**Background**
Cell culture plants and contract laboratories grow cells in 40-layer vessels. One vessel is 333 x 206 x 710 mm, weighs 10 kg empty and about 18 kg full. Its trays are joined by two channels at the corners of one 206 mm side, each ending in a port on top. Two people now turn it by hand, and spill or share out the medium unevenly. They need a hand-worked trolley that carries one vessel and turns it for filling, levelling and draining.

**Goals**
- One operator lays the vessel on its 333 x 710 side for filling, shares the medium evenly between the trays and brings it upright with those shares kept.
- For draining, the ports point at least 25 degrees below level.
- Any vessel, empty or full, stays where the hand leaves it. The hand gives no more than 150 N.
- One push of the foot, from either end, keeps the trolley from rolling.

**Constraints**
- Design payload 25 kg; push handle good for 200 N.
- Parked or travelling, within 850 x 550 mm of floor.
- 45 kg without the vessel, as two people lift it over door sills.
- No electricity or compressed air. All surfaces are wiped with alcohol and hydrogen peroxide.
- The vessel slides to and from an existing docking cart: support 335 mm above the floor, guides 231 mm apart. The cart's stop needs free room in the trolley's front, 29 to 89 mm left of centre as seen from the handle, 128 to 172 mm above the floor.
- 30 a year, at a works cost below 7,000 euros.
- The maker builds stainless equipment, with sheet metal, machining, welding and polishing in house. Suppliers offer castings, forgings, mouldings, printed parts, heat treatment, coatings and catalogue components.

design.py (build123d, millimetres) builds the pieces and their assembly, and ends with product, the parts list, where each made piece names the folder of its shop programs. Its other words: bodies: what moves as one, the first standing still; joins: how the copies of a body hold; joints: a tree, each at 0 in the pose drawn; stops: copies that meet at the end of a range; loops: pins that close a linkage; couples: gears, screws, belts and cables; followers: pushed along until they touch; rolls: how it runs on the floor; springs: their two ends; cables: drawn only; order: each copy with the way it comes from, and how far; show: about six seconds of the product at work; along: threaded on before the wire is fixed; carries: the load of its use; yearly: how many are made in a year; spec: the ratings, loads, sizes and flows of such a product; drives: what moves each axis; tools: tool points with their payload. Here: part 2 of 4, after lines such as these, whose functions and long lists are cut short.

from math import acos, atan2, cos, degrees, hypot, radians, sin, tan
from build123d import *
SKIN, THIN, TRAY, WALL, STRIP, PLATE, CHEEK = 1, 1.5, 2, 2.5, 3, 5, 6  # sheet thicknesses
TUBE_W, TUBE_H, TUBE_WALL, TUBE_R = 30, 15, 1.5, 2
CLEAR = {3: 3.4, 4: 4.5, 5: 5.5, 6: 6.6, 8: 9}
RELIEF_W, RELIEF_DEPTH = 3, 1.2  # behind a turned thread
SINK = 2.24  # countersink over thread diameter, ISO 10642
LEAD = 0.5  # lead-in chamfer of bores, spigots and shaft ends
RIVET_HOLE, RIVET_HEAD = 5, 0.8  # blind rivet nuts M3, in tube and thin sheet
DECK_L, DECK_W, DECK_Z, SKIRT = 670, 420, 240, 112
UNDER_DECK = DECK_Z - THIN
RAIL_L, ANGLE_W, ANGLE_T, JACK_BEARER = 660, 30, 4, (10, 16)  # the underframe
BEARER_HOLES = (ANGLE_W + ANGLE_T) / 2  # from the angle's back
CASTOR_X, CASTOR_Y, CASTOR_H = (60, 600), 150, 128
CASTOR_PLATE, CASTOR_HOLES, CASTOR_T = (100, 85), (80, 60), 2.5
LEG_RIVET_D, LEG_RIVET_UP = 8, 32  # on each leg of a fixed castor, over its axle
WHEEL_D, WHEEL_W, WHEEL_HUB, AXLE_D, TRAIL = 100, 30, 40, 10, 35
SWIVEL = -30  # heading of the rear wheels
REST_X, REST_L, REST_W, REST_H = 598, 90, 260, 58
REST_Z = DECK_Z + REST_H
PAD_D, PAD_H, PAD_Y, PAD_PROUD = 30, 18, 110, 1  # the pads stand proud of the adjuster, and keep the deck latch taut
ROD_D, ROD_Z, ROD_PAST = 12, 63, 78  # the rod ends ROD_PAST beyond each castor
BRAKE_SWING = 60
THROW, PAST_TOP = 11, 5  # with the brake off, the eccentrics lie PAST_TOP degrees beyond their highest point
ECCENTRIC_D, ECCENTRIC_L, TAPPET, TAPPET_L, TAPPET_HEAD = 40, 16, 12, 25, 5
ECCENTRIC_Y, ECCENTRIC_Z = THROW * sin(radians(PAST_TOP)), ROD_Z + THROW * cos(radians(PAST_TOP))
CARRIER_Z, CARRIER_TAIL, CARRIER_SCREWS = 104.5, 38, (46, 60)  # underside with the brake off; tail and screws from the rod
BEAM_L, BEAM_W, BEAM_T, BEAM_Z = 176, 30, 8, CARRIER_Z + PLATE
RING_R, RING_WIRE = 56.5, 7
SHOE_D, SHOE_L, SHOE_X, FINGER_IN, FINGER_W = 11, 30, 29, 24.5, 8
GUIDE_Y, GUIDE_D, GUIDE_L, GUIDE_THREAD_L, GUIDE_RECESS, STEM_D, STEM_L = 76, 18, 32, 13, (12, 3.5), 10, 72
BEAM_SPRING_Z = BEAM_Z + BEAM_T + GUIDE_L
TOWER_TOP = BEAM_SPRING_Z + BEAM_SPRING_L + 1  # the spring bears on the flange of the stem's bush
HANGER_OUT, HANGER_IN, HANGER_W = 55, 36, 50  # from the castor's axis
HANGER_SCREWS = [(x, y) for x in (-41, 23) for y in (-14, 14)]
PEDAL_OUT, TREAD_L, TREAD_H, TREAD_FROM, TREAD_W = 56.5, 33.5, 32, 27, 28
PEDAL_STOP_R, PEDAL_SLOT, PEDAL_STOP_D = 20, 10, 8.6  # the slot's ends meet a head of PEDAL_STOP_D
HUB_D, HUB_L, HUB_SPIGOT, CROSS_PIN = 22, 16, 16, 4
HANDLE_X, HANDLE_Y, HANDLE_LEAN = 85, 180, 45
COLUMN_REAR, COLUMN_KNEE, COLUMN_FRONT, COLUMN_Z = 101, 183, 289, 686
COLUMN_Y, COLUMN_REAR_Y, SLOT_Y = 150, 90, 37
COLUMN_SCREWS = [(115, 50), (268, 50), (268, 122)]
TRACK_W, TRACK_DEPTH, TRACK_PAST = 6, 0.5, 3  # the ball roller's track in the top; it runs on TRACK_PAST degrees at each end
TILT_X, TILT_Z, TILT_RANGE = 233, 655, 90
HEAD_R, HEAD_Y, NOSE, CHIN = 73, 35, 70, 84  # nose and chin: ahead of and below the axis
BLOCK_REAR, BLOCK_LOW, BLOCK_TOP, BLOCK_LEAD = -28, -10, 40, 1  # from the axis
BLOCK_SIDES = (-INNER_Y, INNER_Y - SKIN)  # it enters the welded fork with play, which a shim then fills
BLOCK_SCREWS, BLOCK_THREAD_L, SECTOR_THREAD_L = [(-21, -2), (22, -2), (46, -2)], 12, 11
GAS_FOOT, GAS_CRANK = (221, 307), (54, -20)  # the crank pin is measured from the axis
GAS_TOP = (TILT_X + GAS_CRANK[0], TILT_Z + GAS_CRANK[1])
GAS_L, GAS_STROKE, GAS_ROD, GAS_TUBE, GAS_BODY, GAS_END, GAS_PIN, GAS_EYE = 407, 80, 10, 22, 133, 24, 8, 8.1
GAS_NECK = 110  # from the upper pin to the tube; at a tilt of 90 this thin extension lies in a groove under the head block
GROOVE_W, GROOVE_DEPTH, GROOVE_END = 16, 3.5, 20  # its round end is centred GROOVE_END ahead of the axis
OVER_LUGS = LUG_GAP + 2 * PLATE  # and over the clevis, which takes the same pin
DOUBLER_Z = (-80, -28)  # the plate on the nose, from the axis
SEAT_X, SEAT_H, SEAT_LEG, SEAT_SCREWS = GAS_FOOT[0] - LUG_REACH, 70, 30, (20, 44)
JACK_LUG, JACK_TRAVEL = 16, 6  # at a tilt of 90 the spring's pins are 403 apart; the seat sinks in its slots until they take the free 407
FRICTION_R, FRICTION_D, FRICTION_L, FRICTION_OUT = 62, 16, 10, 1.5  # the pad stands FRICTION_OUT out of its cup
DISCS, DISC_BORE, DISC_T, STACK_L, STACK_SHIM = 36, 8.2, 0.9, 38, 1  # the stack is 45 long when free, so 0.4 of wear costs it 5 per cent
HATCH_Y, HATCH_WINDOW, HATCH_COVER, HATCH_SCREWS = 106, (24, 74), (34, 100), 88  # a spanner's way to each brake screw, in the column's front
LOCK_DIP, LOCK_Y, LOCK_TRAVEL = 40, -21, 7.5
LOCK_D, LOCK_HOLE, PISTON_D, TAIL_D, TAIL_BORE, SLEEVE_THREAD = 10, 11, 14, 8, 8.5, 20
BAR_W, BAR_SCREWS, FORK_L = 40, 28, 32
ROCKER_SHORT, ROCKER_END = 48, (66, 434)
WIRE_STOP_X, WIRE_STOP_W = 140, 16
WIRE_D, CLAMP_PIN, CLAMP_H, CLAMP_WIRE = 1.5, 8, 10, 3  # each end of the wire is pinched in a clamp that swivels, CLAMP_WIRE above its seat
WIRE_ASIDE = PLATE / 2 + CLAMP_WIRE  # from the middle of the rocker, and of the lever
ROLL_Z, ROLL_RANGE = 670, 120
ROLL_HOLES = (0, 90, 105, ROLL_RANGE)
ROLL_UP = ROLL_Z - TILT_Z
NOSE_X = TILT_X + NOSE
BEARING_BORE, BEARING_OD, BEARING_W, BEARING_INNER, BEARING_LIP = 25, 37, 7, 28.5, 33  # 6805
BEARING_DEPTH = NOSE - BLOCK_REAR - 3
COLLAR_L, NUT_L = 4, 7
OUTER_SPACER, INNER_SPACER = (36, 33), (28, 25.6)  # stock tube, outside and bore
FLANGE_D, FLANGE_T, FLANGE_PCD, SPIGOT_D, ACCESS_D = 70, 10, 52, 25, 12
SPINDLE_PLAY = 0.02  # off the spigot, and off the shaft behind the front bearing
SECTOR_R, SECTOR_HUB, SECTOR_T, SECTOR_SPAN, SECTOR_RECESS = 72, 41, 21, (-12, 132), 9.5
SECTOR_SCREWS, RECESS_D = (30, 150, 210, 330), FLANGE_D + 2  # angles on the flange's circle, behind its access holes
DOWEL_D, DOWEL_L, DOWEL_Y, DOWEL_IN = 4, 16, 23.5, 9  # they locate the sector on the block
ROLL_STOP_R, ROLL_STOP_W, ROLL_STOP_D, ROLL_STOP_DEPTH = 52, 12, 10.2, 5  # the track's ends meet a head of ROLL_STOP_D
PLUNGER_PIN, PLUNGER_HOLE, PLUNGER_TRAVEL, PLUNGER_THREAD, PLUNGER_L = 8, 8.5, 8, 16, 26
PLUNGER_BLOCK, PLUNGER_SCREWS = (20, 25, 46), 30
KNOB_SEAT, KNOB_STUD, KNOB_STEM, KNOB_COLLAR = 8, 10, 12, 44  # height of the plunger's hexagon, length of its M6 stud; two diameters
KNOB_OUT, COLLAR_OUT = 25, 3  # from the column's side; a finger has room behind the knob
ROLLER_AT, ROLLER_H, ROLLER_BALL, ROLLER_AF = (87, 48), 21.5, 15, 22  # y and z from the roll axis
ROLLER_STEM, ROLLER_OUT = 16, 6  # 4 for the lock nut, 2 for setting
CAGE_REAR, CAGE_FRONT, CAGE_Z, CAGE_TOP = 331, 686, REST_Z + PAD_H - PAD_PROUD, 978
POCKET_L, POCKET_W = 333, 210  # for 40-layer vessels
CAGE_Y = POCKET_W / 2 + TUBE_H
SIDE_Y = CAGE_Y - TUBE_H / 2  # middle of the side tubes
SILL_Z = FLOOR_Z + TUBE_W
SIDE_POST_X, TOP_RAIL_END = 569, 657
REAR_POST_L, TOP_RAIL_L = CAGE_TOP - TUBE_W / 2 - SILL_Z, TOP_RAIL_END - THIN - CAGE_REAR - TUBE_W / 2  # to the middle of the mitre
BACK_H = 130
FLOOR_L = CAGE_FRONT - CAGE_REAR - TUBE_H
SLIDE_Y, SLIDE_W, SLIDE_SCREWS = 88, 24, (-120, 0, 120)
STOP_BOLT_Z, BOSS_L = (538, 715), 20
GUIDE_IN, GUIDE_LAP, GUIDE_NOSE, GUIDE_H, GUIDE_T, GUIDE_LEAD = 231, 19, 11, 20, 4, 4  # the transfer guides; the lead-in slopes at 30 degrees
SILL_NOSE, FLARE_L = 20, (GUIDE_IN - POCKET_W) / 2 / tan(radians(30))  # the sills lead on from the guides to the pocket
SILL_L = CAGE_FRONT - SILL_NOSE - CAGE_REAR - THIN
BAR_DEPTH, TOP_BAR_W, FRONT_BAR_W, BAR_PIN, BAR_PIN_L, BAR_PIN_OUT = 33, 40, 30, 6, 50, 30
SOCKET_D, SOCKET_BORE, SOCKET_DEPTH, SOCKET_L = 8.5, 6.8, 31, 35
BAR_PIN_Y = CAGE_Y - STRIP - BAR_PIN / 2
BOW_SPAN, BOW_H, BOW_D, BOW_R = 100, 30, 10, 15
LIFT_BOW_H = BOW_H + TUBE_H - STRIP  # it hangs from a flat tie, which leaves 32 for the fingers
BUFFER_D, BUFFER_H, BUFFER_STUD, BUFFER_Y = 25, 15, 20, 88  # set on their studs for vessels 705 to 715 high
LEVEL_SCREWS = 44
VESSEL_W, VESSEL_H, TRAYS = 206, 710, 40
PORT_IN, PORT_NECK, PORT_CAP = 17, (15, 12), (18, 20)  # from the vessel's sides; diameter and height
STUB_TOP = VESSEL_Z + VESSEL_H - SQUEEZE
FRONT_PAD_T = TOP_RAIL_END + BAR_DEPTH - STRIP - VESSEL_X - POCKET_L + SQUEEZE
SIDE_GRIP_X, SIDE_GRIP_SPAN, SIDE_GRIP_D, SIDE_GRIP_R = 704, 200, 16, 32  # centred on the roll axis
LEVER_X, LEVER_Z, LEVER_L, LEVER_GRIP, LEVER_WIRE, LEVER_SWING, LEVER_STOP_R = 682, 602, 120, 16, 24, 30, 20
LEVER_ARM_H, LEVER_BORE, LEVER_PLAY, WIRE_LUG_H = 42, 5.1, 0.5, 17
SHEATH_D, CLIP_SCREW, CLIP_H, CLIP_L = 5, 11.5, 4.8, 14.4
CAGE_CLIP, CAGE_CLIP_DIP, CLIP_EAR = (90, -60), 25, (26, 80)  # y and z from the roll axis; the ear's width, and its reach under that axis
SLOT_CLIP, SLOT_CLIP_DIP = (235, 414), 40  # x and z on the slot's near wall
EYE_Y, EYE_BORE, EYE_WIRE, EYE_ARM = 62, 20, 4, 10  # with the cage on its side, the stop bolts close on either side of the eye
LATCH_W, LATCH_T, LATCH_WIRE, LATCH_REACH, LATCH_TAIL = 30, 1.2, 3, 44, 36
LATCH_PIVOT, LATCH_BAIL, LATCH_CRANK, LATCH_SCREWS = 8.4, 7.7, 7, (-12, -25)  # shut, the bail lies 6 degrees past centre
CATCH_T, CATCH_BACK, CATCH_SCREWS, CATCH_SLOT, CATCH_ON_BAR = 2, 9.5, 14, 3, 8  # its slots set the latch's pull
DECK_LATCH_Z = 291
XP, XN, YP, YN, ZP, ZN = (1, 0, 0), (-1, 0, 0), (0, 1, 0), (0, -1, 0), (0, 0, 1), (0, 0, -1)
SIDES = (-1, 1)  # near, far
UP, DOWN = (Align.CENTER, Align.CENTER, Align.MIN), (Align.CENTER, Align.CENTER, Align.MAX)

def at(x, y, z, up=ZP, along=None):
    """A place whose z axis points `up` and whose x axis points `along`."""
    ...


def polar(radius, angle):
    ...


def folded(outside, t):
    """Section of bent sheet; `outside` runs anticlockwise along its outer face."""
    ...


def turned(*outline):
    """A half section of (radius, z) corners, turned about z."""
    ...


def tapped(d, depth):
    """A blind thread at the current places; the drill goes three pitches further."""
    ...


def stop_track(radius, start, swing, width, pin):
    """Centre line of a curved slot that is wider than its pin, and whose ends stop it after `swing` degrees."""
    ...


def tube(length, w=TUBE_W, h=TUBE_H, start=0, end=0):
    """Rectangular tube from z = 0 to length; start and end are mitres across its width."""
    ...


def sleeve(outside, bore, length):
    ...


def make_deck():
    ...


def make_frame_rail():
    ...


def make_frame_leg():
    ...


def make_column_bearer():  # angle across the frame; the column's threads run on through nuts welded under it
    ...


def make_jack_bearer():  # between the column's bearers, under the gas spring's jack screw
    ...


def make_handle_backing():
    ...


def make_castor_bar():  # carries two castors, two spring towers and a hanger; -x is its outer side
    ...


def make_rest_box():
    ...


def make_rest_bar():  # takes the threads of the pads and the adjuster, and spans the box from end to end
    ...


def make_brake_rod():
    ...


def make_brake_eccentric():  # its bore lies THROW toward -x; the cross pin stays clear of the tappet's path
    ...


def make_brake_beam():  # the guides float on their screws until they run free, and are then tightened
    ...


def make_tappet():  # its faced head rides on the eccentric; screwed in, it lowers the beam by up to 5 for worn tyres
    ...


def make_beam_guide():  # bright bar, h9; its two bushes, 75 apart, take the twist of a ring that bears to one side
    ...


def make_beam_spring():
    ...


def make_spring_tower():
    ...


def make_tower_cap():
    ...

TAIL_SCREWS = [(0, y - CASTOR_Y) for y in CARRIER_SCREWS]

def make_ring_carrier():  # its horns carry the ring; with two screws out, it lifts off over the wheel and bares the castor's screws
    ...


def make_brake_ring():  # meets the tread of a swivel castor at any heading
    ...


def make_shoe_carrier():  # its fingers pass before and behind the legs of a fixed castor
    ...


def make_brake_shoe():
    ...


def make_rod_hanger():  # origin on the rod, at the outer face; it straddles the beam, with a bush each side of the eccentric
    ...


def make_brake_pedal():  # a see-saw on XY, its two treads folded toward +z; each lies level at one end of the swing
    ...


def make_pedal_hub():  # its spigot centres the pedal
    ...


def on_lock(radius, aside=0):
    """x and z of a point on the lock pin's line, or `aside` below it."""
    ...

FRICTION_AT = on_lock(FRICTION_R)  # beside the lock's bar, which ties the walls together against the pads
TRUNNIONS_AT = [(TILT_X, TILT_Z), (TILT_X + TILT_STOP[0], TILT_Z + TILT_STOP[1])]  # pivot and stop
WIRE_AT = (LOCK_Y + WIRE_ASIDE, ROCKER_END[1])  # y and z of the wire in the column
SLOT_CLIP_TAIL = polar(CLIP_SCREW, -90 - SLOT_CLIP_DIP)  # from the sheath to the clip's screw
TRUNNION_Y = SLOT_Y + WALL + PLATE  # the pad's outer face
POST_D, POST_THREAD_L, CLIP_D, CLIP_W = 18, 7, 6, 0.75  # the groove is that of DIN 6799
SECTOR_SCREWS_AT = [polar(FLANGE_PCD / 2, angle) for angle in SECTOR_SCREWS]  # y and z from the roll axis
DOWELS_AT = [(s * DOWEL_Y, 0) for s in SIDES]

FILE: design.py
def make_head_block():  # origin on the roll axis at the front face; bores H7 for two 6805 bearings
    with BuildPart() as block:
        with BuildSketch(Plane.YZ):
            with Locations((sum(BLOCK_SIDES) / 2, (BLOCK_TOP + BLOCK_LOW) / 2 - ROLL_UP)):
                Rectangle(BLOCK_SIDES[1] - BLOCK_SIDES[0], BLOCK_TOP - BLOCK_LOW)
        extrude(amount=BLOCK_REAR - NOSE)
        chamfer(block.edges().group_by(Axis.X)[0], BLOCK_LEAD)
        with Locations(at(0, 0, 0, XP)):
            CounterSinkHole(BEARING_OD / 2, BEARING_OD / 2 + LEAD, BEARING_DEPTH, 90)
            Hole(BEARING_LIP / 2)
            with Locations(*SECTOR_SCREWS_AT):
                tapped(5, SECTOR_THREAD_L)
            with Locations(*DOWELS_AT):
                Hole(DOWEL_D / 2, DOWEL_IN)
        with Locations(*[at(x - NOSE, y, z - ROLL_UP, (0, y, 0)) for x, z in BLOCK_SCREWS for y in BLOCK_SIDES]):
            tapped(6, BLOCK_THREAD_L)
        with BuildSketch(Plane.XY.offset(BLOCK_LOW - ROLL_UP)):  # room for the gas spring's extension
            SlotCenterPoint((BLOCK_REAR - NOSE, 0), (GROOVE_END - NOSE, 0), GROOVE_W)
        extrude(amount=GROOVE_DEPTH, mode=Mode.SUBTRACT)
    return block.part


def make_block_shim():  # 0.6 to 1.4 thick, chosen to fill the welded fork
    with BuildPart() as shim:
        with BuildSketch(Plane.XZ):
            with Locations((BLOCK_REAR, BLOCK_LOW)):
                RectangleRounded(NOSE - CHEEK - 1 - BLOCK_REAR, BLOCK_TOP - BLOCK_LOW, 2, align=(Align.MIN, Align.MIN))
            with Locations(*BLOCK_SCREWS):
                Circle(CLEAR[6] / 2, mode=Mode.SUBTRACT)
        extrude(amount=SKIN)
    return shim.part


def make_index_sector():  # on XY, its back at z = 0; x points at the hole for the upright cage
    first, last = SECTOR_SPAN
    tangent = degrees(acos(SECTOR_HUB / SECTOR_R))
    track = stop_track(ROLL_STOP_R, 0, ROLL_RANGE, ROLL_STOP_W, ROLL_STOP_D)
    with BuildPart() as sector:
        with BuildSketch():
            with BuildLine():
                rim = ThreePointArc(*[polar(SECTOR_R, angle) for angle in (first, 90, last)])
                hub = CenterArc((0, 0), SECTOR_HUB, last + tangent, 360 - (last - first) - 2 * tangent)
                Line(rim @ 1, hub @ 0)
                Line(hub @ 1, rim @ 0)
            make_face()
        extrude(amount=SECTOR_T)
        with BuildSketch(Plane.XY.offset(SECTOR_T)):  # the stop screw's track
            SlotArc(track, ROLL_STOP_W)
        extrude(amount=-ROLL_STOP_DEPTH, mode=Mode.SUBTRACT)
        with Locations((0, 0, SECTOR_T)):
            CounterBoreHole(BEARING_LIP / 2, RECESS_D / 2, SECTOR_RECESS)
        with Locations((0, 0, SECTOR_T - SECTOR_RECESS)), Locations(*SECTOR_SCREWS_AT):
            CounterSinkHole(CLEAR[5] / 2, SINK * 5 / 2, counter_sink_angle=90)
        with Locations(*DOWELS_AT):
            Hole(DOWEL_D / 2)
        for angle in ROLL_HOLES:
            x, y = polar(SECTOR_R, angle)
            with Locations(at(x, y, PLUNGER_X - NOSE_X, (x, y, 0), (-y, x, 0))):
                Hole(PLUNGER_HOLE / 2, PLUNGER_TRAVEL + 1)
    return sector.part


BACK_X = CAGE_REAR - PLATE  # the back plate's rear face, where the spindle's flange bears
PLUNGER_X = BACK_X - PLUNGER_BLOCK[0] / 2
SPINDLE_SHOULDER = NOSE_X - BACK_X
SPINDLE_SEAT_END = SPINDLE_SHOULDER - BEARING_DEPTH - 2
SPINDLE_END = SPINDLE_SEAT_END - 12


def make_roll_spindle():  # origin on the flange's face; the front seat is k5, the rear ring slides on and is clamped by the nut, M25 x 1.5
    seat, step, seat_end = BEARING_BORE / 2, BEARING_INNER / 2, SPINDLE_SHOULDER - BEARING_W
    shaft, spigot = (BEARING_BORE - SPINDLE_PLAY) / 2, (SPIGOT_D - SPINDLE_PLAY) / 2
    root, relief = seat - RELIEF_DEPTH, SPINDLE_SEAT_END - RELIEF_W
    with BuildPart() as spindle:
        add(turned((0, SPINDLE_END), (root, SPINDLE_END), (shaft, SPINDLE_END + RELIEF_DEPTH), (shaft, relief), (root, relief), (root, SPINDLE_SEAT_END),
                   (shaft, SPINDLE_SEAT_END), (shaft, seat_end - 1), (seat, seat_end), (seat, SPINDLE_SHOULDER), (step, SPINDLE_SHOULDER), (step, -FLANGE_T),
                   (FLANGE_D / 2, -FLANGE_T), (FLANGE_D / 2, 0), (spigot, 0), (spigot, PLATE - 1), (spigot - 1, PLATE), (0, PLATE)))
        with PolarLocations(FLANGE_PCD / 2, 6):
            Hole(6 / 2)
        with Locations(*SECTOR_SCREWS_AT):
            Hole(ACCESS_D / 2)
    return spindle.part


def make_outer_spacer():
    return sleeve(*OUTER_SPACER, BEARING_DEPTH - 2 * BEARING_W)


def make_inner_spacer():
    return sleeve(*INNER_SPACER, BEARING_DEPTH - 2 * BEARING_W)


def make_nut_collar():
    return sleeve(*INNER_SPACER, COLLAR_L)


# ================================================================ Cage

def rivet_holes(stations, side=1):
    """Holes for rivet nuts in one broad wall of a tube, at stations along it."""
    with Locations(*[at(0, side * TUBE_H / 2, z, (0, side, 0)) for z in stations]):
        Hole(RIVET_HOLE / 2, 2 * TUBE_WALL)


def make_rear_post():
    return tube(REAR_POST_L, end=-45)


def top_rail(side):
    with BuildPart() as rail:
        add(tube(TOP_RAIL_L, start=45))
        rivet_holes([TOP_RAIL_L + THIN + CATCH_ON_BAR - LATCH_REACH + s for s in LATCH_SCREWS], side)
    return rail.part


def make_near_top_rail():
    return top_rail(-1)


def make_far_top_rail():
    return top_rail(1)


def make_sill():
    return tube(SILL_L)


def make_runner():
    return tube(SILL_L, TUBE_H, TUBE_H)


def make_near_side_post():
    return tube(CAGE_TOP - TUBE_W - SILL_Z)


def make_far_side_post():  # carries the level
    with BuildPart() as post:
        add(make_near_side_post())
        rivet_holes([ROLL_Z - SILL_Z + s * LEVEL_SCREWS / 2 for s in SIDES])
    return post.part


def make_post_stub():
    with BuildPart() as stub:
        add(tube(STUB_TOP - THIN - CAGE_TOP))
        rivet_holes([STUB_TOP + CATCH_ON_BAR - LATCH_REACH + s - CAGE_TOP for s in LATCH_SCREWS])
    return stub.part


def make_cage_tie():
    return tube(POCKET_W)


def make_socket_cap():  # shuts a tube and holds the sleeve for a retainer's pin
    with BuildPart() as cap:
        with BuildSketch():
            RectangleRounded(TUBE_W, TUBE_H, TUBE_R)
        extrude(amount=THIN)
        with Locations((0, BAR_PIN_Y - SIDE_Y)):
            Hole(SOCKET_D / 2)
    return cap.part


def make_socket_sleeve():  # its mouth on z = 0; blind, so that the tube stays shut
    with BuildPart() as socket:
        Cylinder(SOCKET_D / 2, SOCKET_L, align=DOWN)
        Hole(SOCKET_BORE / 2, SOCKET_DEPTH)
    return socket.part


def make_sill_cap():  # shuts a sill and its runner at the rear
    with BuildPart() as cap:
        with BuildSketch():
            RectangleRounded(TUBE_W + TUBE_H, TUBE_H, TUBE_R)
        extrude(amount=THIN)
    return cap.part


def make_sill_nose():  # origin on its outer front edge; shuts a sill and its runner, and steers the vessel into the pocket
    with BuildPart() as nose:
        with BuildSketch():
            Polygon((-SILL_NOSE, -TUBE_H), (-FLARE_L, -TUBE_H), (0, GUIDE_IN / 2 - CAGE_Y), (0, 0), (-SILL_NOSE, 0), align=None)
        extrude(amount=(TUBE_W + TUBE_H) / 2, both=True)
    return nose.part


def flared(length):
    """Plan of a plate between the sills, about its middle; its front end follows their noses."""
    far = [(length / 2, GUIDE_IN / 2), (length / 2 - FLARE_L, POCKET_W / 2), (-length / 2, POCKET_W / 2)]
    with BuildSketch() as plan:
        Polygon(*far, *[(x, -y) for x, y in reversed(far)], align=None)
    return plan.sketch


def make_front_tie():  # under the floor's front edge
    with BuildPart() as tie:
        extrude(flared(TUBE_W), amount=STRIP)
    return tie.part


def make_cage_floor():
    with BuildPart() as floor:
        extrude(flared(FLOOR_L), amount=TRAY)
        with Locations(*[(x, s * SLIDE_Y) for x in SLIDE_SCREWS for s in SIDES]):
            Hole(3 / 2)
    return floor.part


def make_slide_strip():
    with BuildPart() as strip:
        with BuildSketch():
            RectangleRounded(FLOOR_L - 10, SLIDE_W, 4)
        extrude(amount=STRIP)
        with Locations(*[(x, 0, STRIP) for x in SLIDE_SCREWS]):
            CounterSinkHole(CLEAR[3] / 2, SINK * 3 / 2, counter_sink_angle=90)
    return strip.part


def vessel_pad(t):
    with BuildPart() as pad:
        with BuildSketch():
            RectangleRounded(180, 22, 4)
        extrude(amount=t)
    return pad.part


def make_rear_pad():
    return vessel_pad(STRIP)


def make_front_pad():
    return vessel_pad(FRONT_PAD_T)


PLUNGER_Y = SECTOR_R + 0.5 + PLUNGER_L  # where the plunger's hexagon seats
PLUNGER_SCREWS_AT = [(PLUNGER_Y - PLUNGER_BLOCK[1] / 2, s * PLUNGER_SCREWS / 2) for s in SIDES]
CAGE_CLIP_TAIL = polar(CLIP_SCREW, CAGE_CLIP_DIP - 90)  # from the sheath to the clip's screw, whose tip passes under the tie


def make_back_plate():  # on XY, as the cage's y and z
    with BuildPart() as plate:
        with BuildSketch():
            RectangleRounded(POCKET_W, BACK_H - 10, 4)
            with Locations((POCKET_W / 2, 0)):  # an ear for the sheath's clip
                RectangleRounded(*CLIP_EAR, 4, align=(Align.MAX, Align.MAX))
            with Locations((PLUNGER_Y - 0.5, 0)):  # room for the plunger's hexagon
                RectangleRounded(20, 20, 2, align=(Align.MIN, Align.CENTER), mode=Mode.SUBTRACT)
            with Locations((-ROLL_STOP_R - 17, 0)):  # a window between the ties
                RectangleRounded(48, BACK_H - 2 * TUBE_W, 10, mode=Mode.SUBTRACT)
        extrude(amount=PLATE)
        Hole(SPIGOT_D / 2)
        with PolarLocations(FLANGE_PCD / 2, 6):
            Hole(CLEAR[6] / 2)
        with Locations(CAGE_CLIP), Locations(CAGE_CLIP_TAIL):
            Hole(5 / 2)
        with Locations(*PLUNGER_SCREWS_AT):
            Hole(CLEAR[6] / 2)
        with Locations((ROLL_STOP_R, 0)):
            Hole(6 / 2)
    return plate.part


def make_plunger_block():  # origin on the plunger's seat; M16 x 1.5
    depth, length, height = PLUNGER_BLOCK
    with BuildPart() as block:
        with Locations((0, -length / 2)):
            Box(depth, length, height)
        with Locations(at(0, 0, 0, YP)):
            Hole(PLUNGER_THREAD / 2)
        with Locations(*[at(depth / 2, y - PLUNGER_Y, z, XP) for y, z in PLUNGER_SCREWS_AT]):
            tapped(6, 13)
    return block.part


def make_plunger_knob():  # origin on the plunger's seat; the collar keeps fingers out of the gap between stem and column
    rim, collar = (COLUMN_Y + out - PLUNGER_Y for out in (KNOB_OUT, COLLAR_OUT))
    stem, edge = KNOB_STEM / 2, KNOB_COLLAR / 2
    with BuildPart() as knob:
        with BuildSketch(Plane.XZ):
            with BuildLine():
                neck = RadiusArc((stem, rim - 7), (15.5, rim), 10)
                crown = RadiusArc((15.5, rim + 3), (0, rim + 10), -21)
                Polyline(crown @ 1, (0, KNOB_SEAT), (stem, KNOB_SEAT), (stem, collar), (edge - 1, collar), (edge, collar + 1), (edge, collar + 2),
                         (edge - 1, collar + 3), (stem, collar + 3), neck @ 0)
                Line(neck @ 1, crown @ 0)
            make_face()
        revolve(axis=Axis.Z)
        with Locations(at(0, 0, KNOB_SEAT, ZN)):
            tapped(6, KNOB_STUD + 2)
    return knob.part


ROLLER_X = TILT_X + COLUMN_Z - TRACK_DEPTH - TILT_Z  # the ball's tip, set to touch its track with the head on its stop


def make_roller_post():
    length = BACK_X - ROLLER_X - ROLLER_H - ROLLER_OUT
    with BuildPart() as post:
        with BuildSketch():
            RegularPolygon(ROLLER_AF / 2, 6, major_radius=False)
        extrude(amount=length)
        with Locations((0, 0, length)):
            tapped(8, ROLLER_STEM - 2)
    return post.part


def make_stop_boss():
    return sleeve(TUBE_H, 10, BOSS_L)


def make_transfer_guide():  # origin on the sill's outer front edge; the two stand 231 apart
    inside = GUIDE_IN / 2 - CAGE_Y
    with BuildPart() as guide:
        with BuildSketch():
            Polygon((-GUIDE_LAP, 0), (0, 0), (0, inside), (GUIDE_NOSE - GUIDE_LEAD, inside), (GUIDE_NOSE, inside + GUIDE_LEAD * tan(radians(30))),
                    (GUIDE_NOSE, GUIDE_T), (-GUIDE_LAP, GUIDE_T), align=None)
        extrude(amount=GUIDE_H / 2, both=True)
    return guide.part


def make_catch_pad():  # brings the catch into the plane of the rest box's side
    with BuildPart() as pad:
        Box(20, TUBE_W, REST_W / 2 - CAGE_Y, align=UP)
        with Locations((2, 0, 0)), GridLocations(0, CATCH_SCREWS, 1, 2):
            Hole(3 / 2)
    return pad.part


def retainer(width):
    """A strap whose two legs stand on z = 0, each with the threads for a catch."""
    with BuildPart() as strap:
        with BuildSketch(Plane.YZ):
            add(folded([(CAGE_Y, 0), (CAGE_Y, BAR_DEPTH), (-CAGE_Y, BAR_DEPTH), (-CAGE_Y, 0)], STRIP))
        extrude(amount=width / 2, both=True)
        with Locations(*[at(s * CATCH_SCREWS / 2, 0, CATCH_ON_BAR + CATCH_BACK, YP) for s in SIDES]):
            Hole(3 / 2)
    return strap.part


def make_top_bar():
    with BuildPart() as bar:
        add(retainer(TOP_BAR_W))
        with GridLocations(0, 2 * BUFFER_Y, 1, 2):
            Hole(6 / 2)
    return bar.part


def make_front_bar():
    return retainer(FRONT_BAR_W)


def make_bar_pin():
    return turned((0, 0), (BAR_PIN / 2 - 1, 0), (BAR_PIN / 2, 2), (BAR_PIN / 2, BAR_PIN_L), (0, BAR_PIN_L))


def bow(height, span=BOW_SPAN, d=BOW_D, radius=BOW_R, wall=0):
    """A U of rod, or of tube; its legs stand on z = 0."""
    with BuildPart() as grip:
        with BuildLine():
            path = FilletPolyline(*[(0, s * span / 2, z) for s, z in ((-1, 0), (-1, height - d / 2), (1, height - d / 2), (1, 0))], radius=radius)
        with BuildSketch():
            with Locations((0, -span / 2)):
                Circle(d / 2)
                if wall:
                    Circle(d / 2 - wall, mode=Mode.SUBTRACT)
        sweep(path=path)
    return grip.part


def make_bow_grip():
    return bow(BOW_H)


def make_lifting_bow():
    return bow(LIFT_BOW_H)


LEVER_TIP, LEVER_CLAMP = (polar(radius, 90 + LEVER_SWING) for radius in (LEVER_L, LEVER_WIRE))  # at rest, from the pivot
LEVER_WIRE_X, LEVER_WIRE_Z = LEVER_X + LEVER_CLAMP[0], LEVER_Z + LEVER_CLAMP[1]
ARM_REAR, ARM_Y = SIDE_POST_X - TUBE_W / 2, CAGE_Y + PLATE  # its rear end and outer face
LEVER_Y = ARM_Y + LEVER_PLAY + PLATE / 2
SIDE_GRIP_REAR, SIDE_GRIP_Y = ARM_REAR + THIN, CAGE_Y + SIDE_GRIP_D / 2
SIDE_GRIP_H = SIDE_GRIP_X + SIDE_GRIP_D / 2 - SIDE_GRIP_REAR


def make_side_grip():  # its legs lap the far side post; it also guards the lever
    return bow(SIDE_GRIP_H, SIDE_GRIP_SPAN, SIDE_GRIP_D, SIDE_GRIP_R, TUBE_WALL)


def make_side_grip_cap():
    with BuildPart() as cap:
        Cylinder(SIDE_GRIP_D / 2, THIN, align=UP)
    return cap.part


def make_lever_arm():  # origin under the lever's pivot, on the post's face; its neck passes under the wire's clamp
    rear, edge = ARM_REAR - LEVER_X, 8
    with BuildPart() as arm:
        with BuildSketch(Plane.XZ) as outline:
            Polygon((rear, -edge), (edge, -edge), (edge, edge), (-LEVER_STOP_R - edge, edge), (rear + TUBE_W + 10, LEVER_ARM_H - edge), (rear, LEVER_ARM_H - edge), align=None)
            fillet(outline.vertices().group_by(Axis.X)[-1], 6)
        extrude(amount=-PLATE)
        with Locations(at(0, 0, 0, YP), at(-LEVER_STOP_R, 0, 0, YP)):
            Hole(4 / 2)
    return arm.part


def make_wire_lug():  # stands on the lever's arm and takes the sheath's adjuster
    with BuildPart() as lug:
        Box(WIRE_STOP_W, WIRE_STOP_W, WIRE_LUG_H, align=UP)
        with Locations(at(0, 0, LEVER_Y + WIRE_ASIDE - ARM_Y, XP)):
            Hole(6 / 2)
    return lug.part

def make_release_lever():  # origin on its pivot; the slot ends its swing both ways, and squeezed it stands upright along the grip
    track = CenterArc((0, 0), LEVER_STOP_R, 180, LEVER_SWING)
    with BuildPart() as lever:
        with BuildSketch(Plane.XZ):
            SlotCenterPoint(Vector(LEVER_TIP) / 2, LEVER_TIP, LEVER_GRIP)
            SlotArc(track, 17)
            for end in (track @ 0, track @ 1):
                SlotCenterPoint(end / 2, end, 17)
            SlotArc(track, 5.2, mode=Mode.SUBTRACT)
        extrude(amount=PLATE / 2, both=True)
        with Locations(at(0, 0, 0, YP)):
            Hole(LEVER_BORE / 2)
        with Locations(at(LEVER_CLAMP[0], 0, LEVER_CLAMP[1], YP)):
            Hole(CLAMP_PIN / 2)
    return lever.part


# ================================================================ Standard parts

def shank(d, length):
    return (0, -length), (d / 2 - 0.1 * d, -length), (d / 2, 0.1 * d - length)


def with_socket(screw, top, across, depth):
    with BuildPart() as body:
        add(screw)
        with BuildSketch(Plane.XY.offset(top)):
            RegularPolygon(across / 2, 6, major_radius=False)
        extrude(amount=-depth, mode=Mode.SUBTRACT)
    return body.part


def make_cap_screw(d, length):  # ISO 4762
    head, key = {5: (8.5, 4), 6: (10, 5), 8: (13, 6)}[d]
    return with_socket(turned(*shank(d, length), (d / 2, 0), (head / 2, 0), (head / 2, 0.9 * d), (0.45 * head, d), (0, d)), d, key, 0.55 * d)


def make_button_screw(d, length):  # ISO 7380
    head, key, high = {3: 5.7, 4: 7.6, 5: 9.5, 6: 10.5, 8: 14}[d], {3: 2, 4: 2.5, 5: 3, 6: 4, 8: 5}[d], 0.55 * d
    with BuildPart() as screw:
        with BuildSketch(Plane.XZ):
            with BuildLine():
                crown = RadiusArc((head / 2, 0.15 * high), (0.62 * key, high), -0.55 * head)
                Polyline(crown @ 1, (0, high), *shank(d, length), (d / 2, 0), (head / 2, 0), crown @ 0)
            make_face()
        revolve(axis=Axis.Z)
    return with_socket(screw.part, high, key, 0.6 * high)


def make_countersunk_screw(d, length):  # ISO 10642
    return with_socket(turned(*shank(d, length), (d / 2, (1 - SINK) * d / 2), (SINK * d / 2, 0), (0, 0)), 0, {3: 2, 5: 3, 6: 4}[d], 0.44 * d)


def hexagon(across, high):
    with BuildPart() as body:
        with BuildSketch():
            RegularPolygon(across / 2, 6, major_radius=False)
        extrude(amount=high)
        add(turned((0, 0), (across / 2, 0), (0.6 * across, 0.06 * across), (0.6 * across, high - 0.06 * across), (across / 2, high), (0, high)), mode=Mode.INTERSECT)
    return body.part


HEX_AF, HEX_HEAD = {3: 5.5, 4: 7, 5: 8, 6: 10, 8: 13, 10: 16, 12: 18, 24: 36}, {5: 3.5, 8: 5.3, 10: 6.4, 12: 7.5}
NUT_H = {3: 2.4, 4: 3.2, 5: 4.7, 6: 5.2, 8: 6.8}


def make_hexagon_bolt(d, length):  # ISO 4017
    with BuildPart() as bolt:
        add(hexagon(HEX_AF[d], HEX_HEAD[d]))
        add(turned(*shank(d, length), (d / 2, 0), (0, 0)))
    return bolt.part


def make_nut(d, thin=False):  # ISO 4032, or ISO 4035
    with BuildPart() as nut:
        add(hexagon(HEX_AF[d], d / 2 if thin else NUT_H[d]))
        Hole(d / 2)
    return nut.part


def make_rivet_nut():  # M3; the head stands on z = 0; drawn without the collar that folds behind the wall
    body = RIVET_HOLE / 2
    return turned((1.5, -8.2), (body - 0.4, -8.2), (body, -7.8), (body, 0), (4, 0), (4, RIVET_HEAD), (1.85, RIVET_HEAD), (1.85, -4.5), (1.5, -4.5))


def make_shoulder_screw(d, length, thread, thread_l, neck, head, high):  # ISO 7379; the shoulder seats on z = 0
    r, top, waist = d / 2 - 0.02, length + high, 0.38 * thread
    return with_socket(turned(*shank(thread, thread_l), (thread / 2, -neck), (waist, -neck), (waist, 0), (r, 0), (r, length), (head / 2, length), (head / 2, top), (0, top)),
                       top, d / 2, high / 2)


def make_flanged_bush(bore, length, flange):  # the flange stands on z = 0
    out = bore / 2 + 1
    return turned((bore / 2 + 0.02, 1), (bore / 2 + 0.02, 1 - length), (out - 0.4, 1 - length), (out, 1.8 - length), (out, 0), (flange / 2, 0), (flange / 2, 1))


def make_spring_pin(length):  # ISO 8752, about its middle
    with BuildPart() as pin:
        Cylinder(CROSS_PIN / 2, length)
        chamfer(pin.edges().filter_by(GeomType.CIRCLE), 0.4)
        Hole(CROSS_PIN / 2 - 0.8)
        Box(CROSS_PIN, 0.5, length, align=(Align.MIN, Align.CENTER, Align.CENTER), mode=Mode.SUBTRACT)
    return pin.part


def make_dowel():  # ISO 2338
    with BuildPart() as dowel:
        Cylinder(DOWEL_D / 2, DOWEL_L, align=UP)
        chamfer(dowel.edges().filter_by(GeomType.CIRCLE), 0.4)
    return dowel.part


def make_disc_stack():  # DIN 2093 A 16, each disc turned against the next; the end ones bear on their rims
    pitch, rim, bore = STACK_L / DISCS, FRICTION_D / 2, DISC_BORE / 2
    gap = pitch - DISC_T

    def edge(radius, first):
        """One edge of the stack; it gapes at every second joint."""
        return [(r, min(max(k * pitch + z, 0), STACK_L)) for k in range(first, DISCS + 1, 2) for r, z in ((radius, -gap), ((rim + bore) / 2, 0), (radius, gap))]

    return turned((rim, 0), *edge(rim, 1), (rim, STACK_L), *edge(bore, 0)[-2:0:-1])


def make_stack_shim():  # DIN 988
    return sleeve(FRICTION_D, 10, STACK_SHIM)


def make_e_clip():  # DIN 6799 for a groove of 6; open toward +x
    with BuildPart() as clip:
        with BuildSketch():
            Circle(6)
            Circle(3, mode=Mode.SUBTRACT)
            Polygon((0, -2.6), (2, -2.6), (7, -4), (7, 4), (2, 2.6), (0, 2.6), align=None, mode=Mode.SUBTRACT)
        extrude(amount=0.7)
    return clip.part


PIN_GRIP, CLAMP_GRIP = OVER_LUGS + 0.3, PLATE + 0.3


def grooved_pin(d, grip, head):
    """A headed pin with a groove for its clip; the head stands on z = 0."""
    r = d / 2 - 0.02
    return turned((0, head), (6, head), (6, 0), (r, 0), (r, -grip), (CLIP_D / 2, -grip), (CLIP_D / 2, -grip - CLIP_W), (r, -grip - CLIP_W),
                  (r, -grip - 2.5), (r - 0.5, -grip - 3), (0, -grip - 3))


def make_clevis_pin():
    return grooved_pin(GAS_PIN, PIN_GRIP, 3)


def make_wire_clamp():  # the wire crosses its head along x, under the pinch screw
    with BuildPart() as clamp:
        add(grooved_pin(CLAMP_PIN, CLAMP_GRIP, CLAMP_H))
        with Locations((0, 0, CLAMP_H)):
            Hole(5 / 2, CLAMP_H - CLAMP_WIRE + WIRE_D / 2)
        with Locations(at(0, 0, CLAMP_WIRE + 0.25, XP)):
            Hole(WIRE_D / 2 + 0.25)
    return clamp.part


def make_inner_ring():
    return sleeve(28.8, BEARING_BORE, BEARING_W)


def make_outer_ring():
    return sleeve(BEARING_OD, 29.3, BEARING_W)


def make_spindle_nut():  # KM5 pattern, with a locking insert
    with BuildPart() as nut:
        add(sleeve(38, BEARING_BORE, NUT_L))
        with PolarLocations(19, 4):
            Box(4, 5, 2 * NUT_L, mode=Mode.SUBTRACT)
    return nut.part


def gas_eye(way):
    with BuildPart() as eye:
        with BuildSketch():
            Circle(8)
            with Locations((way * GAS_END / 2, 0)):
                Rectangle(GAS_END, 13)
            Circle(GAS_EYE / 2, mode=Mode.SUBTRACT)
        extrude(amount=5, both=True)
    return eye.part


def make_gas_spring_tube():  # origin in its eye, the body along +x
    with BuildPart() as body:
        with Locations(at(GAS_NECK, 0, 0, XP)):
            Cylinder(GAS_TUBE / 2, GAS_BODY, align=UP)
            fillet(body.edges().filter_by(GeomType.CIRCLE), 2.5)
            Cylinder(GAS_ROD / 2, GAS_NECK - GAS_END, align=DOWN)
        with Locations(at(GAS_NECK + GAS_BODY, 0, 0, XP)):
            Cylinder(GAS_ROD / 2 + 0.1, GAS_BODY - 6, align=DOWN, mode=Mode.SUBTRACT)
        add(gas_eye(1))
    return body.part


def make_gas_spring_rod():  # origin in its eye, the rod along -x
    with BuildPart() as rod:
        with Locations(at(-GAS_END, 0, 0, XP)):
            Cylinder(GAS_ROD / 2, GAS_L - GAS_END - GAS_NECK - 8 - GAS_STROKE, align=DOWN)
        add(gas_eye(-1))
    return rod.part


def make_fork_joint():  # DIN 71752 G8 x 16 with its clip pin, which runs along y
    with BuildPart() as fork:
        Cylinder(7, 12, align=UP)
        with Locations((0, 0, 12)):
            Box(16, 16, FORK_L - 2, align=UP)
        fillet(fork.edges().filter_by(Axis.Y).group_by(Axis.Z)[-1], 6)
        with Locations((0, 0, 16)):
            Box(20, 8, FORK_L, align=UP, mode=Mode.SUBTRACT)
        Cylinder(TAIL_D / 2, 16, align=UP, mode=Mode.SUBTRACT)
        with Locations(at(0, 0, FORK_L, YP)):
            Cylinder(4, 19)
    return fork.part


def make_wire_adjuster():  # M6; the sheath seats in its head
    with BuildPart() as adjuster:
        add(hexagon(9, 12))
        Cylinder(3, 18, align=DOWN)
        with Locations((0, 0, 12)):
            CounterBoreHole(1.25, 2.7, 9)
    return adjuster.part


CLIP_LEGS = 1.8  # both legs of the band, screwed together


def make_clip_band():  # P-clip; the sheath runs along y
    with BuildPart() as band:
        with BuildSketch(Plane.XZ):
            Rectangle(CLIP_SCREW + 6, CLIP_LEGS, align=(Align.MIN, Align.MIN))
            with Locations((0, CLIP_H)):
                Circle(CLIP_H)
                Circle(CLIP_H - 0.8, mode=Mode.SUBTRACT)
        extrude(amount=6, both=True)
        with Locations((CLIP_SCREW, 0)):
            Hole(5.3 / 2)
    return band.part


def make_clip_liner():
    with BuildPart() as liner:
        with Locations(at(0, -CLIP_L / 2, CLIP_H, YP)):
            add(sleeve(2 * (CLIP_H - 0.8), SHEATH_D, CLIP_L))
    return liner.part


def make_sheath_eye():  # a closed round ring; the sheath slides through it
    with BuildPart() as eye:
        Torus((EYE_BORE + EYE_WIRE) / 2, EYE_WIRE / 2)
    return eye.part


def make_plunger_body():
    with BuildPart() as body:
        add(turned((0, -PLUNGER_L), (PLUNGER_THREAD / 2 - 0.9, -PLUNGER_L), (PLUNGER_THREAD / 2, 0.9 - PLUNGER_L), (PLUNGER_THREAD / 2, 0), (0, 0)))
        add(hexagon(19, KNOB_SEAT))
        Hole(PLUNGER_PIN / 2 + 0.03)
    return body.part


def make_plunger_pin():  # its stud takes the knob
    tip, pin, stud, end = -PLUNGER_L - PLUNGER_TRAVEL, PLUNGER_PIN / 2 - 0.02, 6 / 2, KNOB_SEAT + KNOB_STUD
    return turned((0, tip), (pin - 0.6, tip), (pin, tip + 0.6), (pin, KNOB_SEAT), (stud, KNOB_SEAT), (stud, end - 0.6), (stud - 0.6, end), (0, end))


def make_roller_cup():  # its seat on z = 0, the stem toward -z
    with BuildPart() as cup:
        add(hexagon(ROLLER_AF, ROLLER_H - 4))
        Cylinder(8 / 2, ROLLER_STEM, align=DOWN)
        with Locations((0, 0, ROLLER_H - ROLLER_BALL / 2)):
            Sphere(ROLLER_BALL / 2 + 0.05, mode=Mode.SUBTRACT)
    return cup.part


def make_roller_ball():
    with BuildPart() as ball:
        Sphere(ROLLER_BALL / 2)
    return ball.part


def make_rest_pad():
    with BuildPart() as pad:
        Cylinder(PAD_D / 2, PAD_H, align=UP)
        fillet(pad.edges().group_by(Axis.Z)[-1], 2)
        Cylinder(8 / 2, 12, align=DOWN)
    return pad.part


def make_vessel_buffer():
    with BuildPart() as buffer:
        Cylinder(BUFFER_D / 2, BUFFER_H, align=DOWN)
        fillet(buffer.edges().group_by(Axis.Z)[0], 2)
        Cylinder(6 / 2, BUFFER_STUD, align=UP)
    return buffer.part


def make_cross_level():  # two vials at right angles; it reads with the cage on its side
    with BuildPart() as level:
        with BuildSketch() as outline:
            Polygon((-14, -28), (8, -28), (60, -9), (60, 9), (8, 28), (-14, 28), align=None)
            fillet(outline.vertices(), 6)
        extrude(amount=3)
        with Locations(at(0, 0, 6, YP), at(32, 0, 6, XP)):
            Cylinder(5.5, 34)
        with GridLocations(0, LEVEL_SCREWS, 1, 2):
            Hole(CLEAR[3] / 2)
    return level.part


AXLE_Z = WHEEL_D / 2 - CASTOR_H  # castors hang from z = 0


def castor_plate():
    with BuildPart() as plate:
        with BuildSketch():
            RectangleRounded(*CASTOR_PLATE, 8)
        extrude(amount=-CASTOR_T)
        with GridLocations(*CASTOR_HOLES, 2, 2):
            Hole(CLEAR[8] / 2)
    return plate.part


def castor_legs(top, width, trail):
    """Two legs that taper from z = top to the axle, with the axle bolt and its nut."""
    with BuildPart() as legs:
        for s in SIDES:
            with BuildSketch(Plane.XZ.offset(s * (WHEEL_HUB + CASTOR_T) / 2)):
                with BuildLine():
                    lean = degrees(atan2(trail, top - AXLE_Z))
                    foot = CenterArc((-trail, AXLE_Z), 13, 188 - lean, 164)
                    Polyline(foot @ 1, (width / 2, top), (-width / 2, top), foot @ 0)
                make_face()
            extrude(amount=CASTOR_T / 2, both=True)
            with Locations(at(-trail, s * (WHEEL_HUB / 2 + CASTOR_T), AXLE_Z, (0, s, 0))):
                add(hexagon(13, 5))
        with Locations(at(-trail, 0, AXLE_Z, YP)):
            Cylinder(AXLE_D / 2, WHEEL_HUB + 2 * CASTOR_T)
    return legs.part


def make_fixed_castor_bracket():
    with BuildPart() as bracket:
        add(castor_plate())
        add(castor_legs(-CASTOR_T, 50, 0))
        with Locations(*[at(0, s * (WHEEL_HUB / 2 + CASTOR_T), AXLE_Z + LEG_RIVET_UP, (0, s, 0)) for s in SIDES]):
            Cone(LEG_RIVET_D / 2, LEG_RIVET_D / 4, 2, align=UP)
    return bracket.part


def make_swivel_castor_plate():
    with BuildPart() as plate:
        add(castor_plate())
        add(turned((0, -CASTOR_T), (24, -CASTOR_T), (30, -7), (6, -7), (6, -15.7), (9, -15.7), (7, -18), (0, -18)))  # upper race and king pin
    return plate.part


def make_swivel_castor_fork():
    with BuildPart() as fork:
        add(turned((6.1, -7.2), (30, -7.2), (34, -12), (34, -15.5), (6.1, -15.5)))  # lower race and crown
        add(castor_legs(-15.5, 50, TRAIL))
    return fork.part


def make_castor_wheel():  # about z
    half, rim = WHEEL_W / 2, WHEEL_D / 2
    with BuildPart() as wheel:
        with BuildSketch(Plane.XZ) as section:
            side = [(AXLE_D / 2 + 0.1, WHEEL_HUB / 2 - 0.2), (11, WHEEL_HUB / 2 - 0.2), (13, half - 4), (36, half - 4), (38, half - 1), (40, half - 1), (40, half), (rim, half)]
            Polygon(*[(r, -z) for r, z in side], *side[::-1], align=None)
            fillet(section.vertices().group_by(Axis.X)[-1], 6)
        revolve(axis=Axis.Z)
    return wheel.part


LEVER_W = LATCH_W - 2 * LATCH_WIRE - 2
LEVER_TOP = LATCH_PIVOT + 6.6


def make_latch_base():  # its back on z = 0, the bail reaching toward +x
    wide, ear = LEVER_W - 2 * LATCH_T - 0.3, 5
    with BuildPart() as base:
        with BuildSketch(Plane.XZ):
            with Locations((0, LATCH_PIVOT)):
                Circle(ear)
            Rectangle(2 * ear, LATCH_PIVOT, align=(Align.CENTER, Align.MIN))
        extrude(amount=wide / 2, both=True)
        Box(3 * ear, wide - 2 * LATCH_T, 40, mode=Mode.SUBTRACT)
        with Locations((ear, 0, 0)):
            Box(ear - LATCH_SCREWS[1] + 5, wide, LATCH_T, align=(Align.MAX, Align.CENTER, Align.MIN))
        with Locations(*[(x, 0) for x in LATCH_SCREWS]):
            Hole(CLEAR[3] / 2)
        with Locations(at(0, 0, LATCH_PIVOT, YP)):
            Cylinder(1.5, LEVER_W + 1)
    return base.part


def make_latch_lever():
    with BuildPart() as lever:
        with BuildSketch(Plane.XZ):
            with BuildLine():
                nose = CenterArc((0, LATCH_PIVOT), LEVER_TOP - LATCH_PIVOT, -90, 180)
                Polyline(nose @ 1, (-LATCH_TAIL, LEVER_TOP), (-LATCH_TAIL, LEVER_TOP - 3), (-26, 0), (-22, 0), (-12, nose.start_point().Y), nose @ 0)
            make_face()
        extrude(amount=LEVER_W / 2, both=True)
        with Locations((0, 0, LEVER_TOP - LATCH_T)):
            Box(4 * LATCH_TAIL, LEVER_W - 2 * LATCH_T, 40, align=DOWN, mode=Mode.SUBTRACT)
        Box(20, LEVER_W - 2 * LATCH_T, 40, align=(Align.MIN, Align.CENTER, Align.CENTER), mode=Mode.SUBTRACT)
        with Locations(*[(x, 0) for x in LATCH_SCREWS]):
            Hole(3.5)  # windows over the screws
        with Locations(at(0, 0, LATCH_PIVOT, YP), at(-LATCH_CRANK, 0, LATCH_BAIL, YP)):
            Hole(LATCH_WIRE / 2 + 0.05)
    return lever.part


def make_latch_bail():
    y, inner, end = (LATCH_W - LATCH_WIRE) / 2, LEVER_W / 2 - LATCH_T, LATCH_REACH + LATCH_WIRE / 2
    with BuildPart() as bail:
        with BuildLine(Plane.XY.offset(LATCH_BAIL)):
            path = FilletPolyline((-LATCH_CRANK, -inner), (-LATCH_CRANK, -y), (end, -y), (end, y), (-LATCH_CRANK, y), (-LATCH_CRANK, inner), radius=2)
        with BuildSketch(Plane(at(-LATCH_CRANK, -inner, LATCH_BAIL, YP))):
            Circle(LATCH_WIRE / 2)
        sweep()
    return bail.part


def make_latch_catch():  # the bail bears at x = 0
    bail = RIVET_HEAD + LATCH_BAIL
    with BuildPart() as catch:
        with BuildSketch():
            with Locations((CATCH_BACK / 2 + 2.5, 0)):
                RectangleRounded(CATCH_BACK + 7, CATCH_SCREWS + 8, 2)
            with Locations((CATCH_BACK, 0)), GridLocations(0, CATCH_SCREWS, 1, 2):
                SlotCenterToCenter(CATCH_SLOT, CLEAR[3], mode=Mode.SUBTRACT)
        extrude(amount=CATCH_T)
        with BuildSketch(Plane.XZ):
            Polygon((-CATCH_T, 0), (0, 0), (0, bail + 0.7), (1.2, bail + 2.2), (0, bail + 3.5), (-CATCH_T, bail + 1.2), align=None)
        extrude(amount=7, both=True)
    return catch.part


def make_vessel():  # forty trays welded rim to rim, with a capped port at each front corner
    pitch, wall, rim = VESSEL_H / TRAYS, 2.5, 3
    with BuildPart() as vessel:
        Box(POCKET_L - 2 * rim, VESSEL_W - 2 * rim, VESSEL_H, align=UP)
        with Locations(*[(0, 0, (VESSEL_H - rim) * k / TRAYS) for k in range(TRAYS + 1)]):
            Box(POCKET_L, VESSEL_W, rim, align=UP)
        with Locations(*[(0, 0, rim + (VESSEL_H - rim) * k / TRAYS) for k in range(TRAYS)]):
            Box(POCKET_L - 2 * (rim + wall), VESSEL_W - 2 * (rim + wall), pitch - rim, align=UP, mode=Mode.SUBTRACT)
        with Locations(*[(POCKET_L / 2 - PORT_IN, s * (VESSEL_W / 2 - PORT_IN), VESSEL_H) for s in SIDES]):
            Cylinder(PORT_NECK[0] / 2, PORT_NECK[1], align=UP)
            with Locations((0, 0, PORT_NECK[1])):
                Cylinder(PORT_CAP[0] / 2, PORT_CAP[1], align=UP)
            Cylinder(6, VESSEL_H - rim, align=DOWN, mode=Mode.SUBTRACT)  # the channels that join the trays
    return vessel.part


# ================================================================ Places

ENDS = [Pos(CASTOR_X[0], 0, 0), Pos(CASTOR_X[1], 0, 0) * Rot(0, 0, 180)]  # at each pair of castors, -x pointing outward
SWIVELS = [Pos(CASTOR_X[0], s * CASTOR_Y, CASTOR_H) * Rot(0, 0, SWIVEL) for s in SIDES]
WHEELS = [p * at(-TRAIL, 0, AXLE_Z, YP) for p in SWIVELS] + [at(CASTOR_X[1], s * CASTOR_Y, WHEEL_D / 2, YP) for s in SIDES]
CASTOR_SCREWS = [(x + i * CASTOR_HOLES[0] / 2, s * CASTOR_Y + j * CASTOR_HOLES[1] / 2) for x in CASTOR_X for s in SIDES for i in SIDES for j in SIDES]
GUIDES = [(x, s * GUIDE_Y) for x in CASTOR_X for s in SIDES]
CARRIERS = [at(x, s * CASTOR_Y, CARRIER_Z, ZP, (s, 0, 0)) for x in CASTOR_X for s in SIDES]
THROW_WAY, PIN_WAY = (0, *polar(1, 90 - PAST_TOP)), (0, *polar(1, -PAST_TOP))
INWARD = list(zip(CASTOR_X, (1, -1)))
PEDALS = [at(x - w * PEDAL_OUT, 0, ROD_Z, (-w, 0, 0), (0, -w, 0)) * Rot(0, 0, w * BRAKE_SWING / 2) for x, w in INWARD]
COLUMN = Pos(TILT_X, 0, DECK_Z)
HEAD = Pos(TILT_X, 0, TILT_Z)
LOCK_OUT = (-cos(radians(LOCK_DIP)), 0, -sin(radians(LOCK_DIP)))
LOCK_ASIDE = (-sin(radians(LOCK_DIP)), 0, cos(radians(LOCK_DIP)))
GAS_WAY = Vector(GAS_FOOT[0] - GAS_TOP[0], 0, GAS_FOOT[1] - GAS_TOP[1]).normalized()
TOP_BAR = Pos(SIDE_POST_X, 0, STUB_TOP)
FRONT_BAR = at(TOP_RAIL_END, 0, CAGE_TOP - TUBE_W / 2, XP, ZN)
BARS = (TOP_BAR, FRONT_BAR)
LATCH_SEATS = [at(SIDE_POST_X, -REST_W / 2, DECK_LATCH_Z, YN, ZP)]
LATCH_SEATS += [bar * at(0, s * CAGE_Y, CATCH_ON_BAR - LATCH_REACH, (0, s, 0), ZP) for bar in BARS for s in SIDES]
LATCHES = [seat * Pos(0, 0, RIVET_HEAD) for seat in LATCH_SEATS]
CATCHES = [seat * Pos(LATCH_REACH, 0, 0) for seat in LATCH_SEATS]
TRUNNIONS = [at(x, s * TRUNNION_Y, z, (0, s, 0)) for x, z in TRUNNIONS_AT for s in SIDES]
FRICTIONS = [at(FRICTION_AT[0], s * HEAD_Y, FRICTION_AT[1], (0, s, 0)) for s in SIDES]
HATCHES = [at(COLUMN_FRONT, s * HATCH_Y, FRICTION_AT[1], XP) for s in SIDES]
JACK_X = SEAT_X + JACK_LUG / 2
GAS_PINS = [at(x, OVER_LUGS / 2, z, YP) for x, z in (GAS_FOOT, GAS_TOP)]
WIRE_SEATS = [at(WIRE_STOP_X + WIRE_STOP_W / 2, *WIRE_AT, XP), at(ARM_REAR, LEVER_Y + WIRE_ASIDE, LEVER_WIRE_Z, XN)]
CLIPS = [at(BACK_X, CAGE_CLIP[0], ROLL_Z + CAGE_CLIP[1], XN, (0, *CAGE_CLIP_TAIL)), at(SLOT_CLIP[0], -SLOT_Y, SLOT_CLIP[1], YP, (SLOT_CLIP_TAIL[0], 0, SLOT_CLIP_TAIL[1]))]
EYE = Pos((COLUMN_FRONT + BACK_X) / 2, EYE_Y, TILT_Z + DOUBLER_Z[0] + EYE_ARM / 2)
LEVER_SCREWS = (LEVER_X, LEVER_X - LEVER_STOP_R)
CLAMPS = [at(ROCKER_END[0], LOCK_Y + PLATE / 2, ROCKER_END[1], YP), at(LEVER_WIRE_X, LEVER_Y + PLATE / 2, LEVER_WIRE_Z, YP)]
LEVEL = at(SIDE_POST_X, CAGE_Y + RIVET_HEAD, ROLL_Z, YP, XN)
FLOOR_X, FRONT_TIE_X = CAGE_FRONT - FLOOR_L / 2, CAGE_FRONT - TUBE_W / 2
STRIP_SCREWS = [(FLOOR_X + x, s * SLIDE_Y) for s in SIDES for x in SLIDE_SCREWS]
BEARINGS_X = (NOSE_X - BEARING_DEPTH, NOSE_X - BEARING_W)


def lock(radius, y=LOCK_Y):
    x, z = on_lock(radius)
    return at(x, y, z, LOCK_OUT, LOCK_ASIDE)


def on_roll(x, y=0, z=0, up=XP):
    return at(x, y, ROLL_Z + z, up)


if __name__ == "__main__":
    assembly = Compound(children=[
        Pos(DECK_L / 2, 0, DECK_Z) * make_deck(),  # Deck-1
        *[at((DECK_L - RAIL_L) / 2, s * CASTOR_Y, UNDER_DECK - TUBE_W / 2, XP) for s in SIDES] * make_frame_rail(),  # Frame rail
        *[Pos(x, s * CASTOR_Y, CASTOR_H + PLATE) for x in CASTOR_X for s in SIDES] * make_frame_leg(),  # Frame leg
        *[at(x - s * BEARER_HOLES, 0, UNDER_DECK, ZN, (s, 0, 0)) for s, (x, _) in zip(SIDES, COLUMN_SCREWS)] * make_column_bearer(),  # Column bearer
        Pos(COLUMN_SCREWS[0][0] + BEARER_HOLES, 0, UNDER_DECK) * make_jack_bearer(),  # Jack bearer-1
        *[Pos(HANDLE_X, s * HANDLE_Y, UNDER_DECK - CHEEK) for s in SIDES] * make_handle_backing(),  # Handle backing
        *[end * Pos(0, 0, CASTOR_H) for end in ENDS] * make_castor_bar(),  # Castor bar
        *[Pos(x, y, CASTOR_H + PLATE) for x, y in CASTOR_SCREWS] * make_nut(8),  # Castor nut
        *[at(x, s * y, UNDER_DECK - ANGLE_T, ZN) for x, y in COLUMN_SCREWS for s in SIDES] * make_nut(8),  # Column nut
        Pos(REST_X, 0, REST_Z) * make_rest_box(),  # Rest box-1
        Pos(REST_X, 0, REST_Z - THIN) * make_rest_bar(),  # Rest bar-1
        *[Pos(REST_X, s * PAD_Y, REST_Z) for s in SIDES] * make_rest_pad(),  # Rest pad
        Pos(REST_X, 0, CAGE_Z - HEX_HEAD[12]) * make_hexagon_bolt(12, 30),  # Adjuster bolt-1
        Pos(REST_X, 0, REST_Z) * make_nut(12, thin=True),  # Adjuster nut-1

        *[Pos(CASTOR_X[0], s * CASTOR_Y, CASTOR_H) for s in SIDES] * make_swivel_castor_plate(),  # Swivel plate
        *SWIVELS * make_swivel_castor_fork(),  # Swivel fork
        *WHEELS[:2] * make_castor_wheel(),  # Rear wheel
        *[Pos(CASTOR_X[1], s * CASTOR_Y, CASTOR_H) for s in SIDES] * make_fixed_castor_bracket(),  # Fixed bracket
        *WHEELS[2:] * make_castor_wheel(),  # Front wheel
        *[at(x, y, CASTOR_H - CASTOR_T, ZN) for x, y in CASTOR_SCREWS] * make_button_screw(8, 16),  # Castor screw

        at(sum(CASTOR_X) / 2, 0, ROD_Z, XP, PIN_WAY) * make_brake_rod(),  # Brake rod-1
        *[at(x, ECCENTRIC_Y, ECCENTRIC_Z, XP, THROW_WAY) for x in CASTOR_X] * make_brake_eccentric(),  # Brake eccentric
        *[at(x, 0, ROD_Z, PIN_WAY) for x in CASTOR_X] * make_spring_pin(30),  # Eccentric pin
        *[Pos(x, 0, BEAM_Z) for x in CASTOR_X] * make_brake_beam(),  # Brake beam
        *[at(x, 0, ECCENTRIC_Z + ECCENTRIC_D / 2 + TAPPET_HEAD, ZN) for x in CASTOR_X] * make_tappet(),  # Tappet
        *[Pos(x, 0, BEAM_Z + BEAM_T) for x in CASTOR_X] * make_nut(TAPPET, thin=True),  # Tappet nut
        *CARRIERS[:2] * make_ring_carrier(),  # Ring carrier
        *[carrier * Pos(0, 0, -RING_WIRE / 2) for carrier in CARRIERS[:2]] * make_brake_ring(),  # Brake ring
        *CARRIERS[2:] * make_shoe_carrier(),  # Shoe carrier
        *[carrier * at(s * SHOE_X, 0, -SHOE_D / 2, YP) for carrier in CARRIERS[2:] for s in SIDES] * make_brake_shoe(),  # Brake shoe
        *[carrier * at(x, y, 0, ZN) for carrier in CARRIERS for x, y in TAIL_SCREWS] * make_cap_screw(6, 14),  # Carrier screw
        *[Pos(x, y, BEAM_Z + BEAM_T) for x, y in GUIDES] * make_beam_guide(),  # Beam guide
        *[at(x, y, BEAM_Z + GUIDE_RECESS[1], ZN) for x, y in GUIDES] * make_button_screw(6, 14),  # Guide screw
        *[Pos(x, y, BEAM_SPRING_Z) for x, y in GUIDES] * make_beam_spring(),  # Beam spring
        *[Pos(x, y, CASTOR_H + PLATE) for x, y in GUIDES] * make_spring_tower(),  # Spring tower
        *[Pos(x, y, TOWER_TOP) for x, y in GUIDES] * make_tower_cap(),  # Tower cap
        *[at(x, y, CASTOR_H, ZN) for x, y in GUIDES] * make_flanged_bush(GUIDE_D, 17, 26),  # Beam bush
        *[at(x, y, TOWER_TOP, ZN) for x, y in GUIDES] * make_flanged_bush(STEM_D, 10, 18),  # Stem bush
        *[end * Pos(-HANGER_OUT, 0, ROD_Z) for end in ENDS] * make_rod_hanger(),  # Rod hanger
        *[end * at(x, 0, ROD_Z, XN) for end in ENDS for x in (-HANGER_OUT, HANGER_IN - STRIP)] * make_flanged_bush(ROD_D, 12, 20),  # Rod bush
        *[end * at(x, y, CASTOR_H - STRIP, ZN) for end in ENDS for x, y in HANGER_SCREWS] * make_hexagon_bolt(5, 30),  # Hanger screw
        *[end * at(-HANGER_OUT, 0, ROD_Z + PEDAL_STOP_R, XN) for end in ENDS] * make_cap_screw(5, 8),  # Pedal stop
        *[end * at(STRIP - HANGER_OUT, 0, ROD_Z + PEDAL_STOP_R, XP) for end in ENDS] * make_nut(5),  # Pedal nut

        *PEDALS * make_brake_pedal(),  # Brake pedal
        *[at(x - w * (PEDAL_OUT + PLATE), 0, ROD_Z, (-w, 0, 0), PIN_WAY) for x, w in INWARD] * make_pedal_hub(),  # Pedal hub
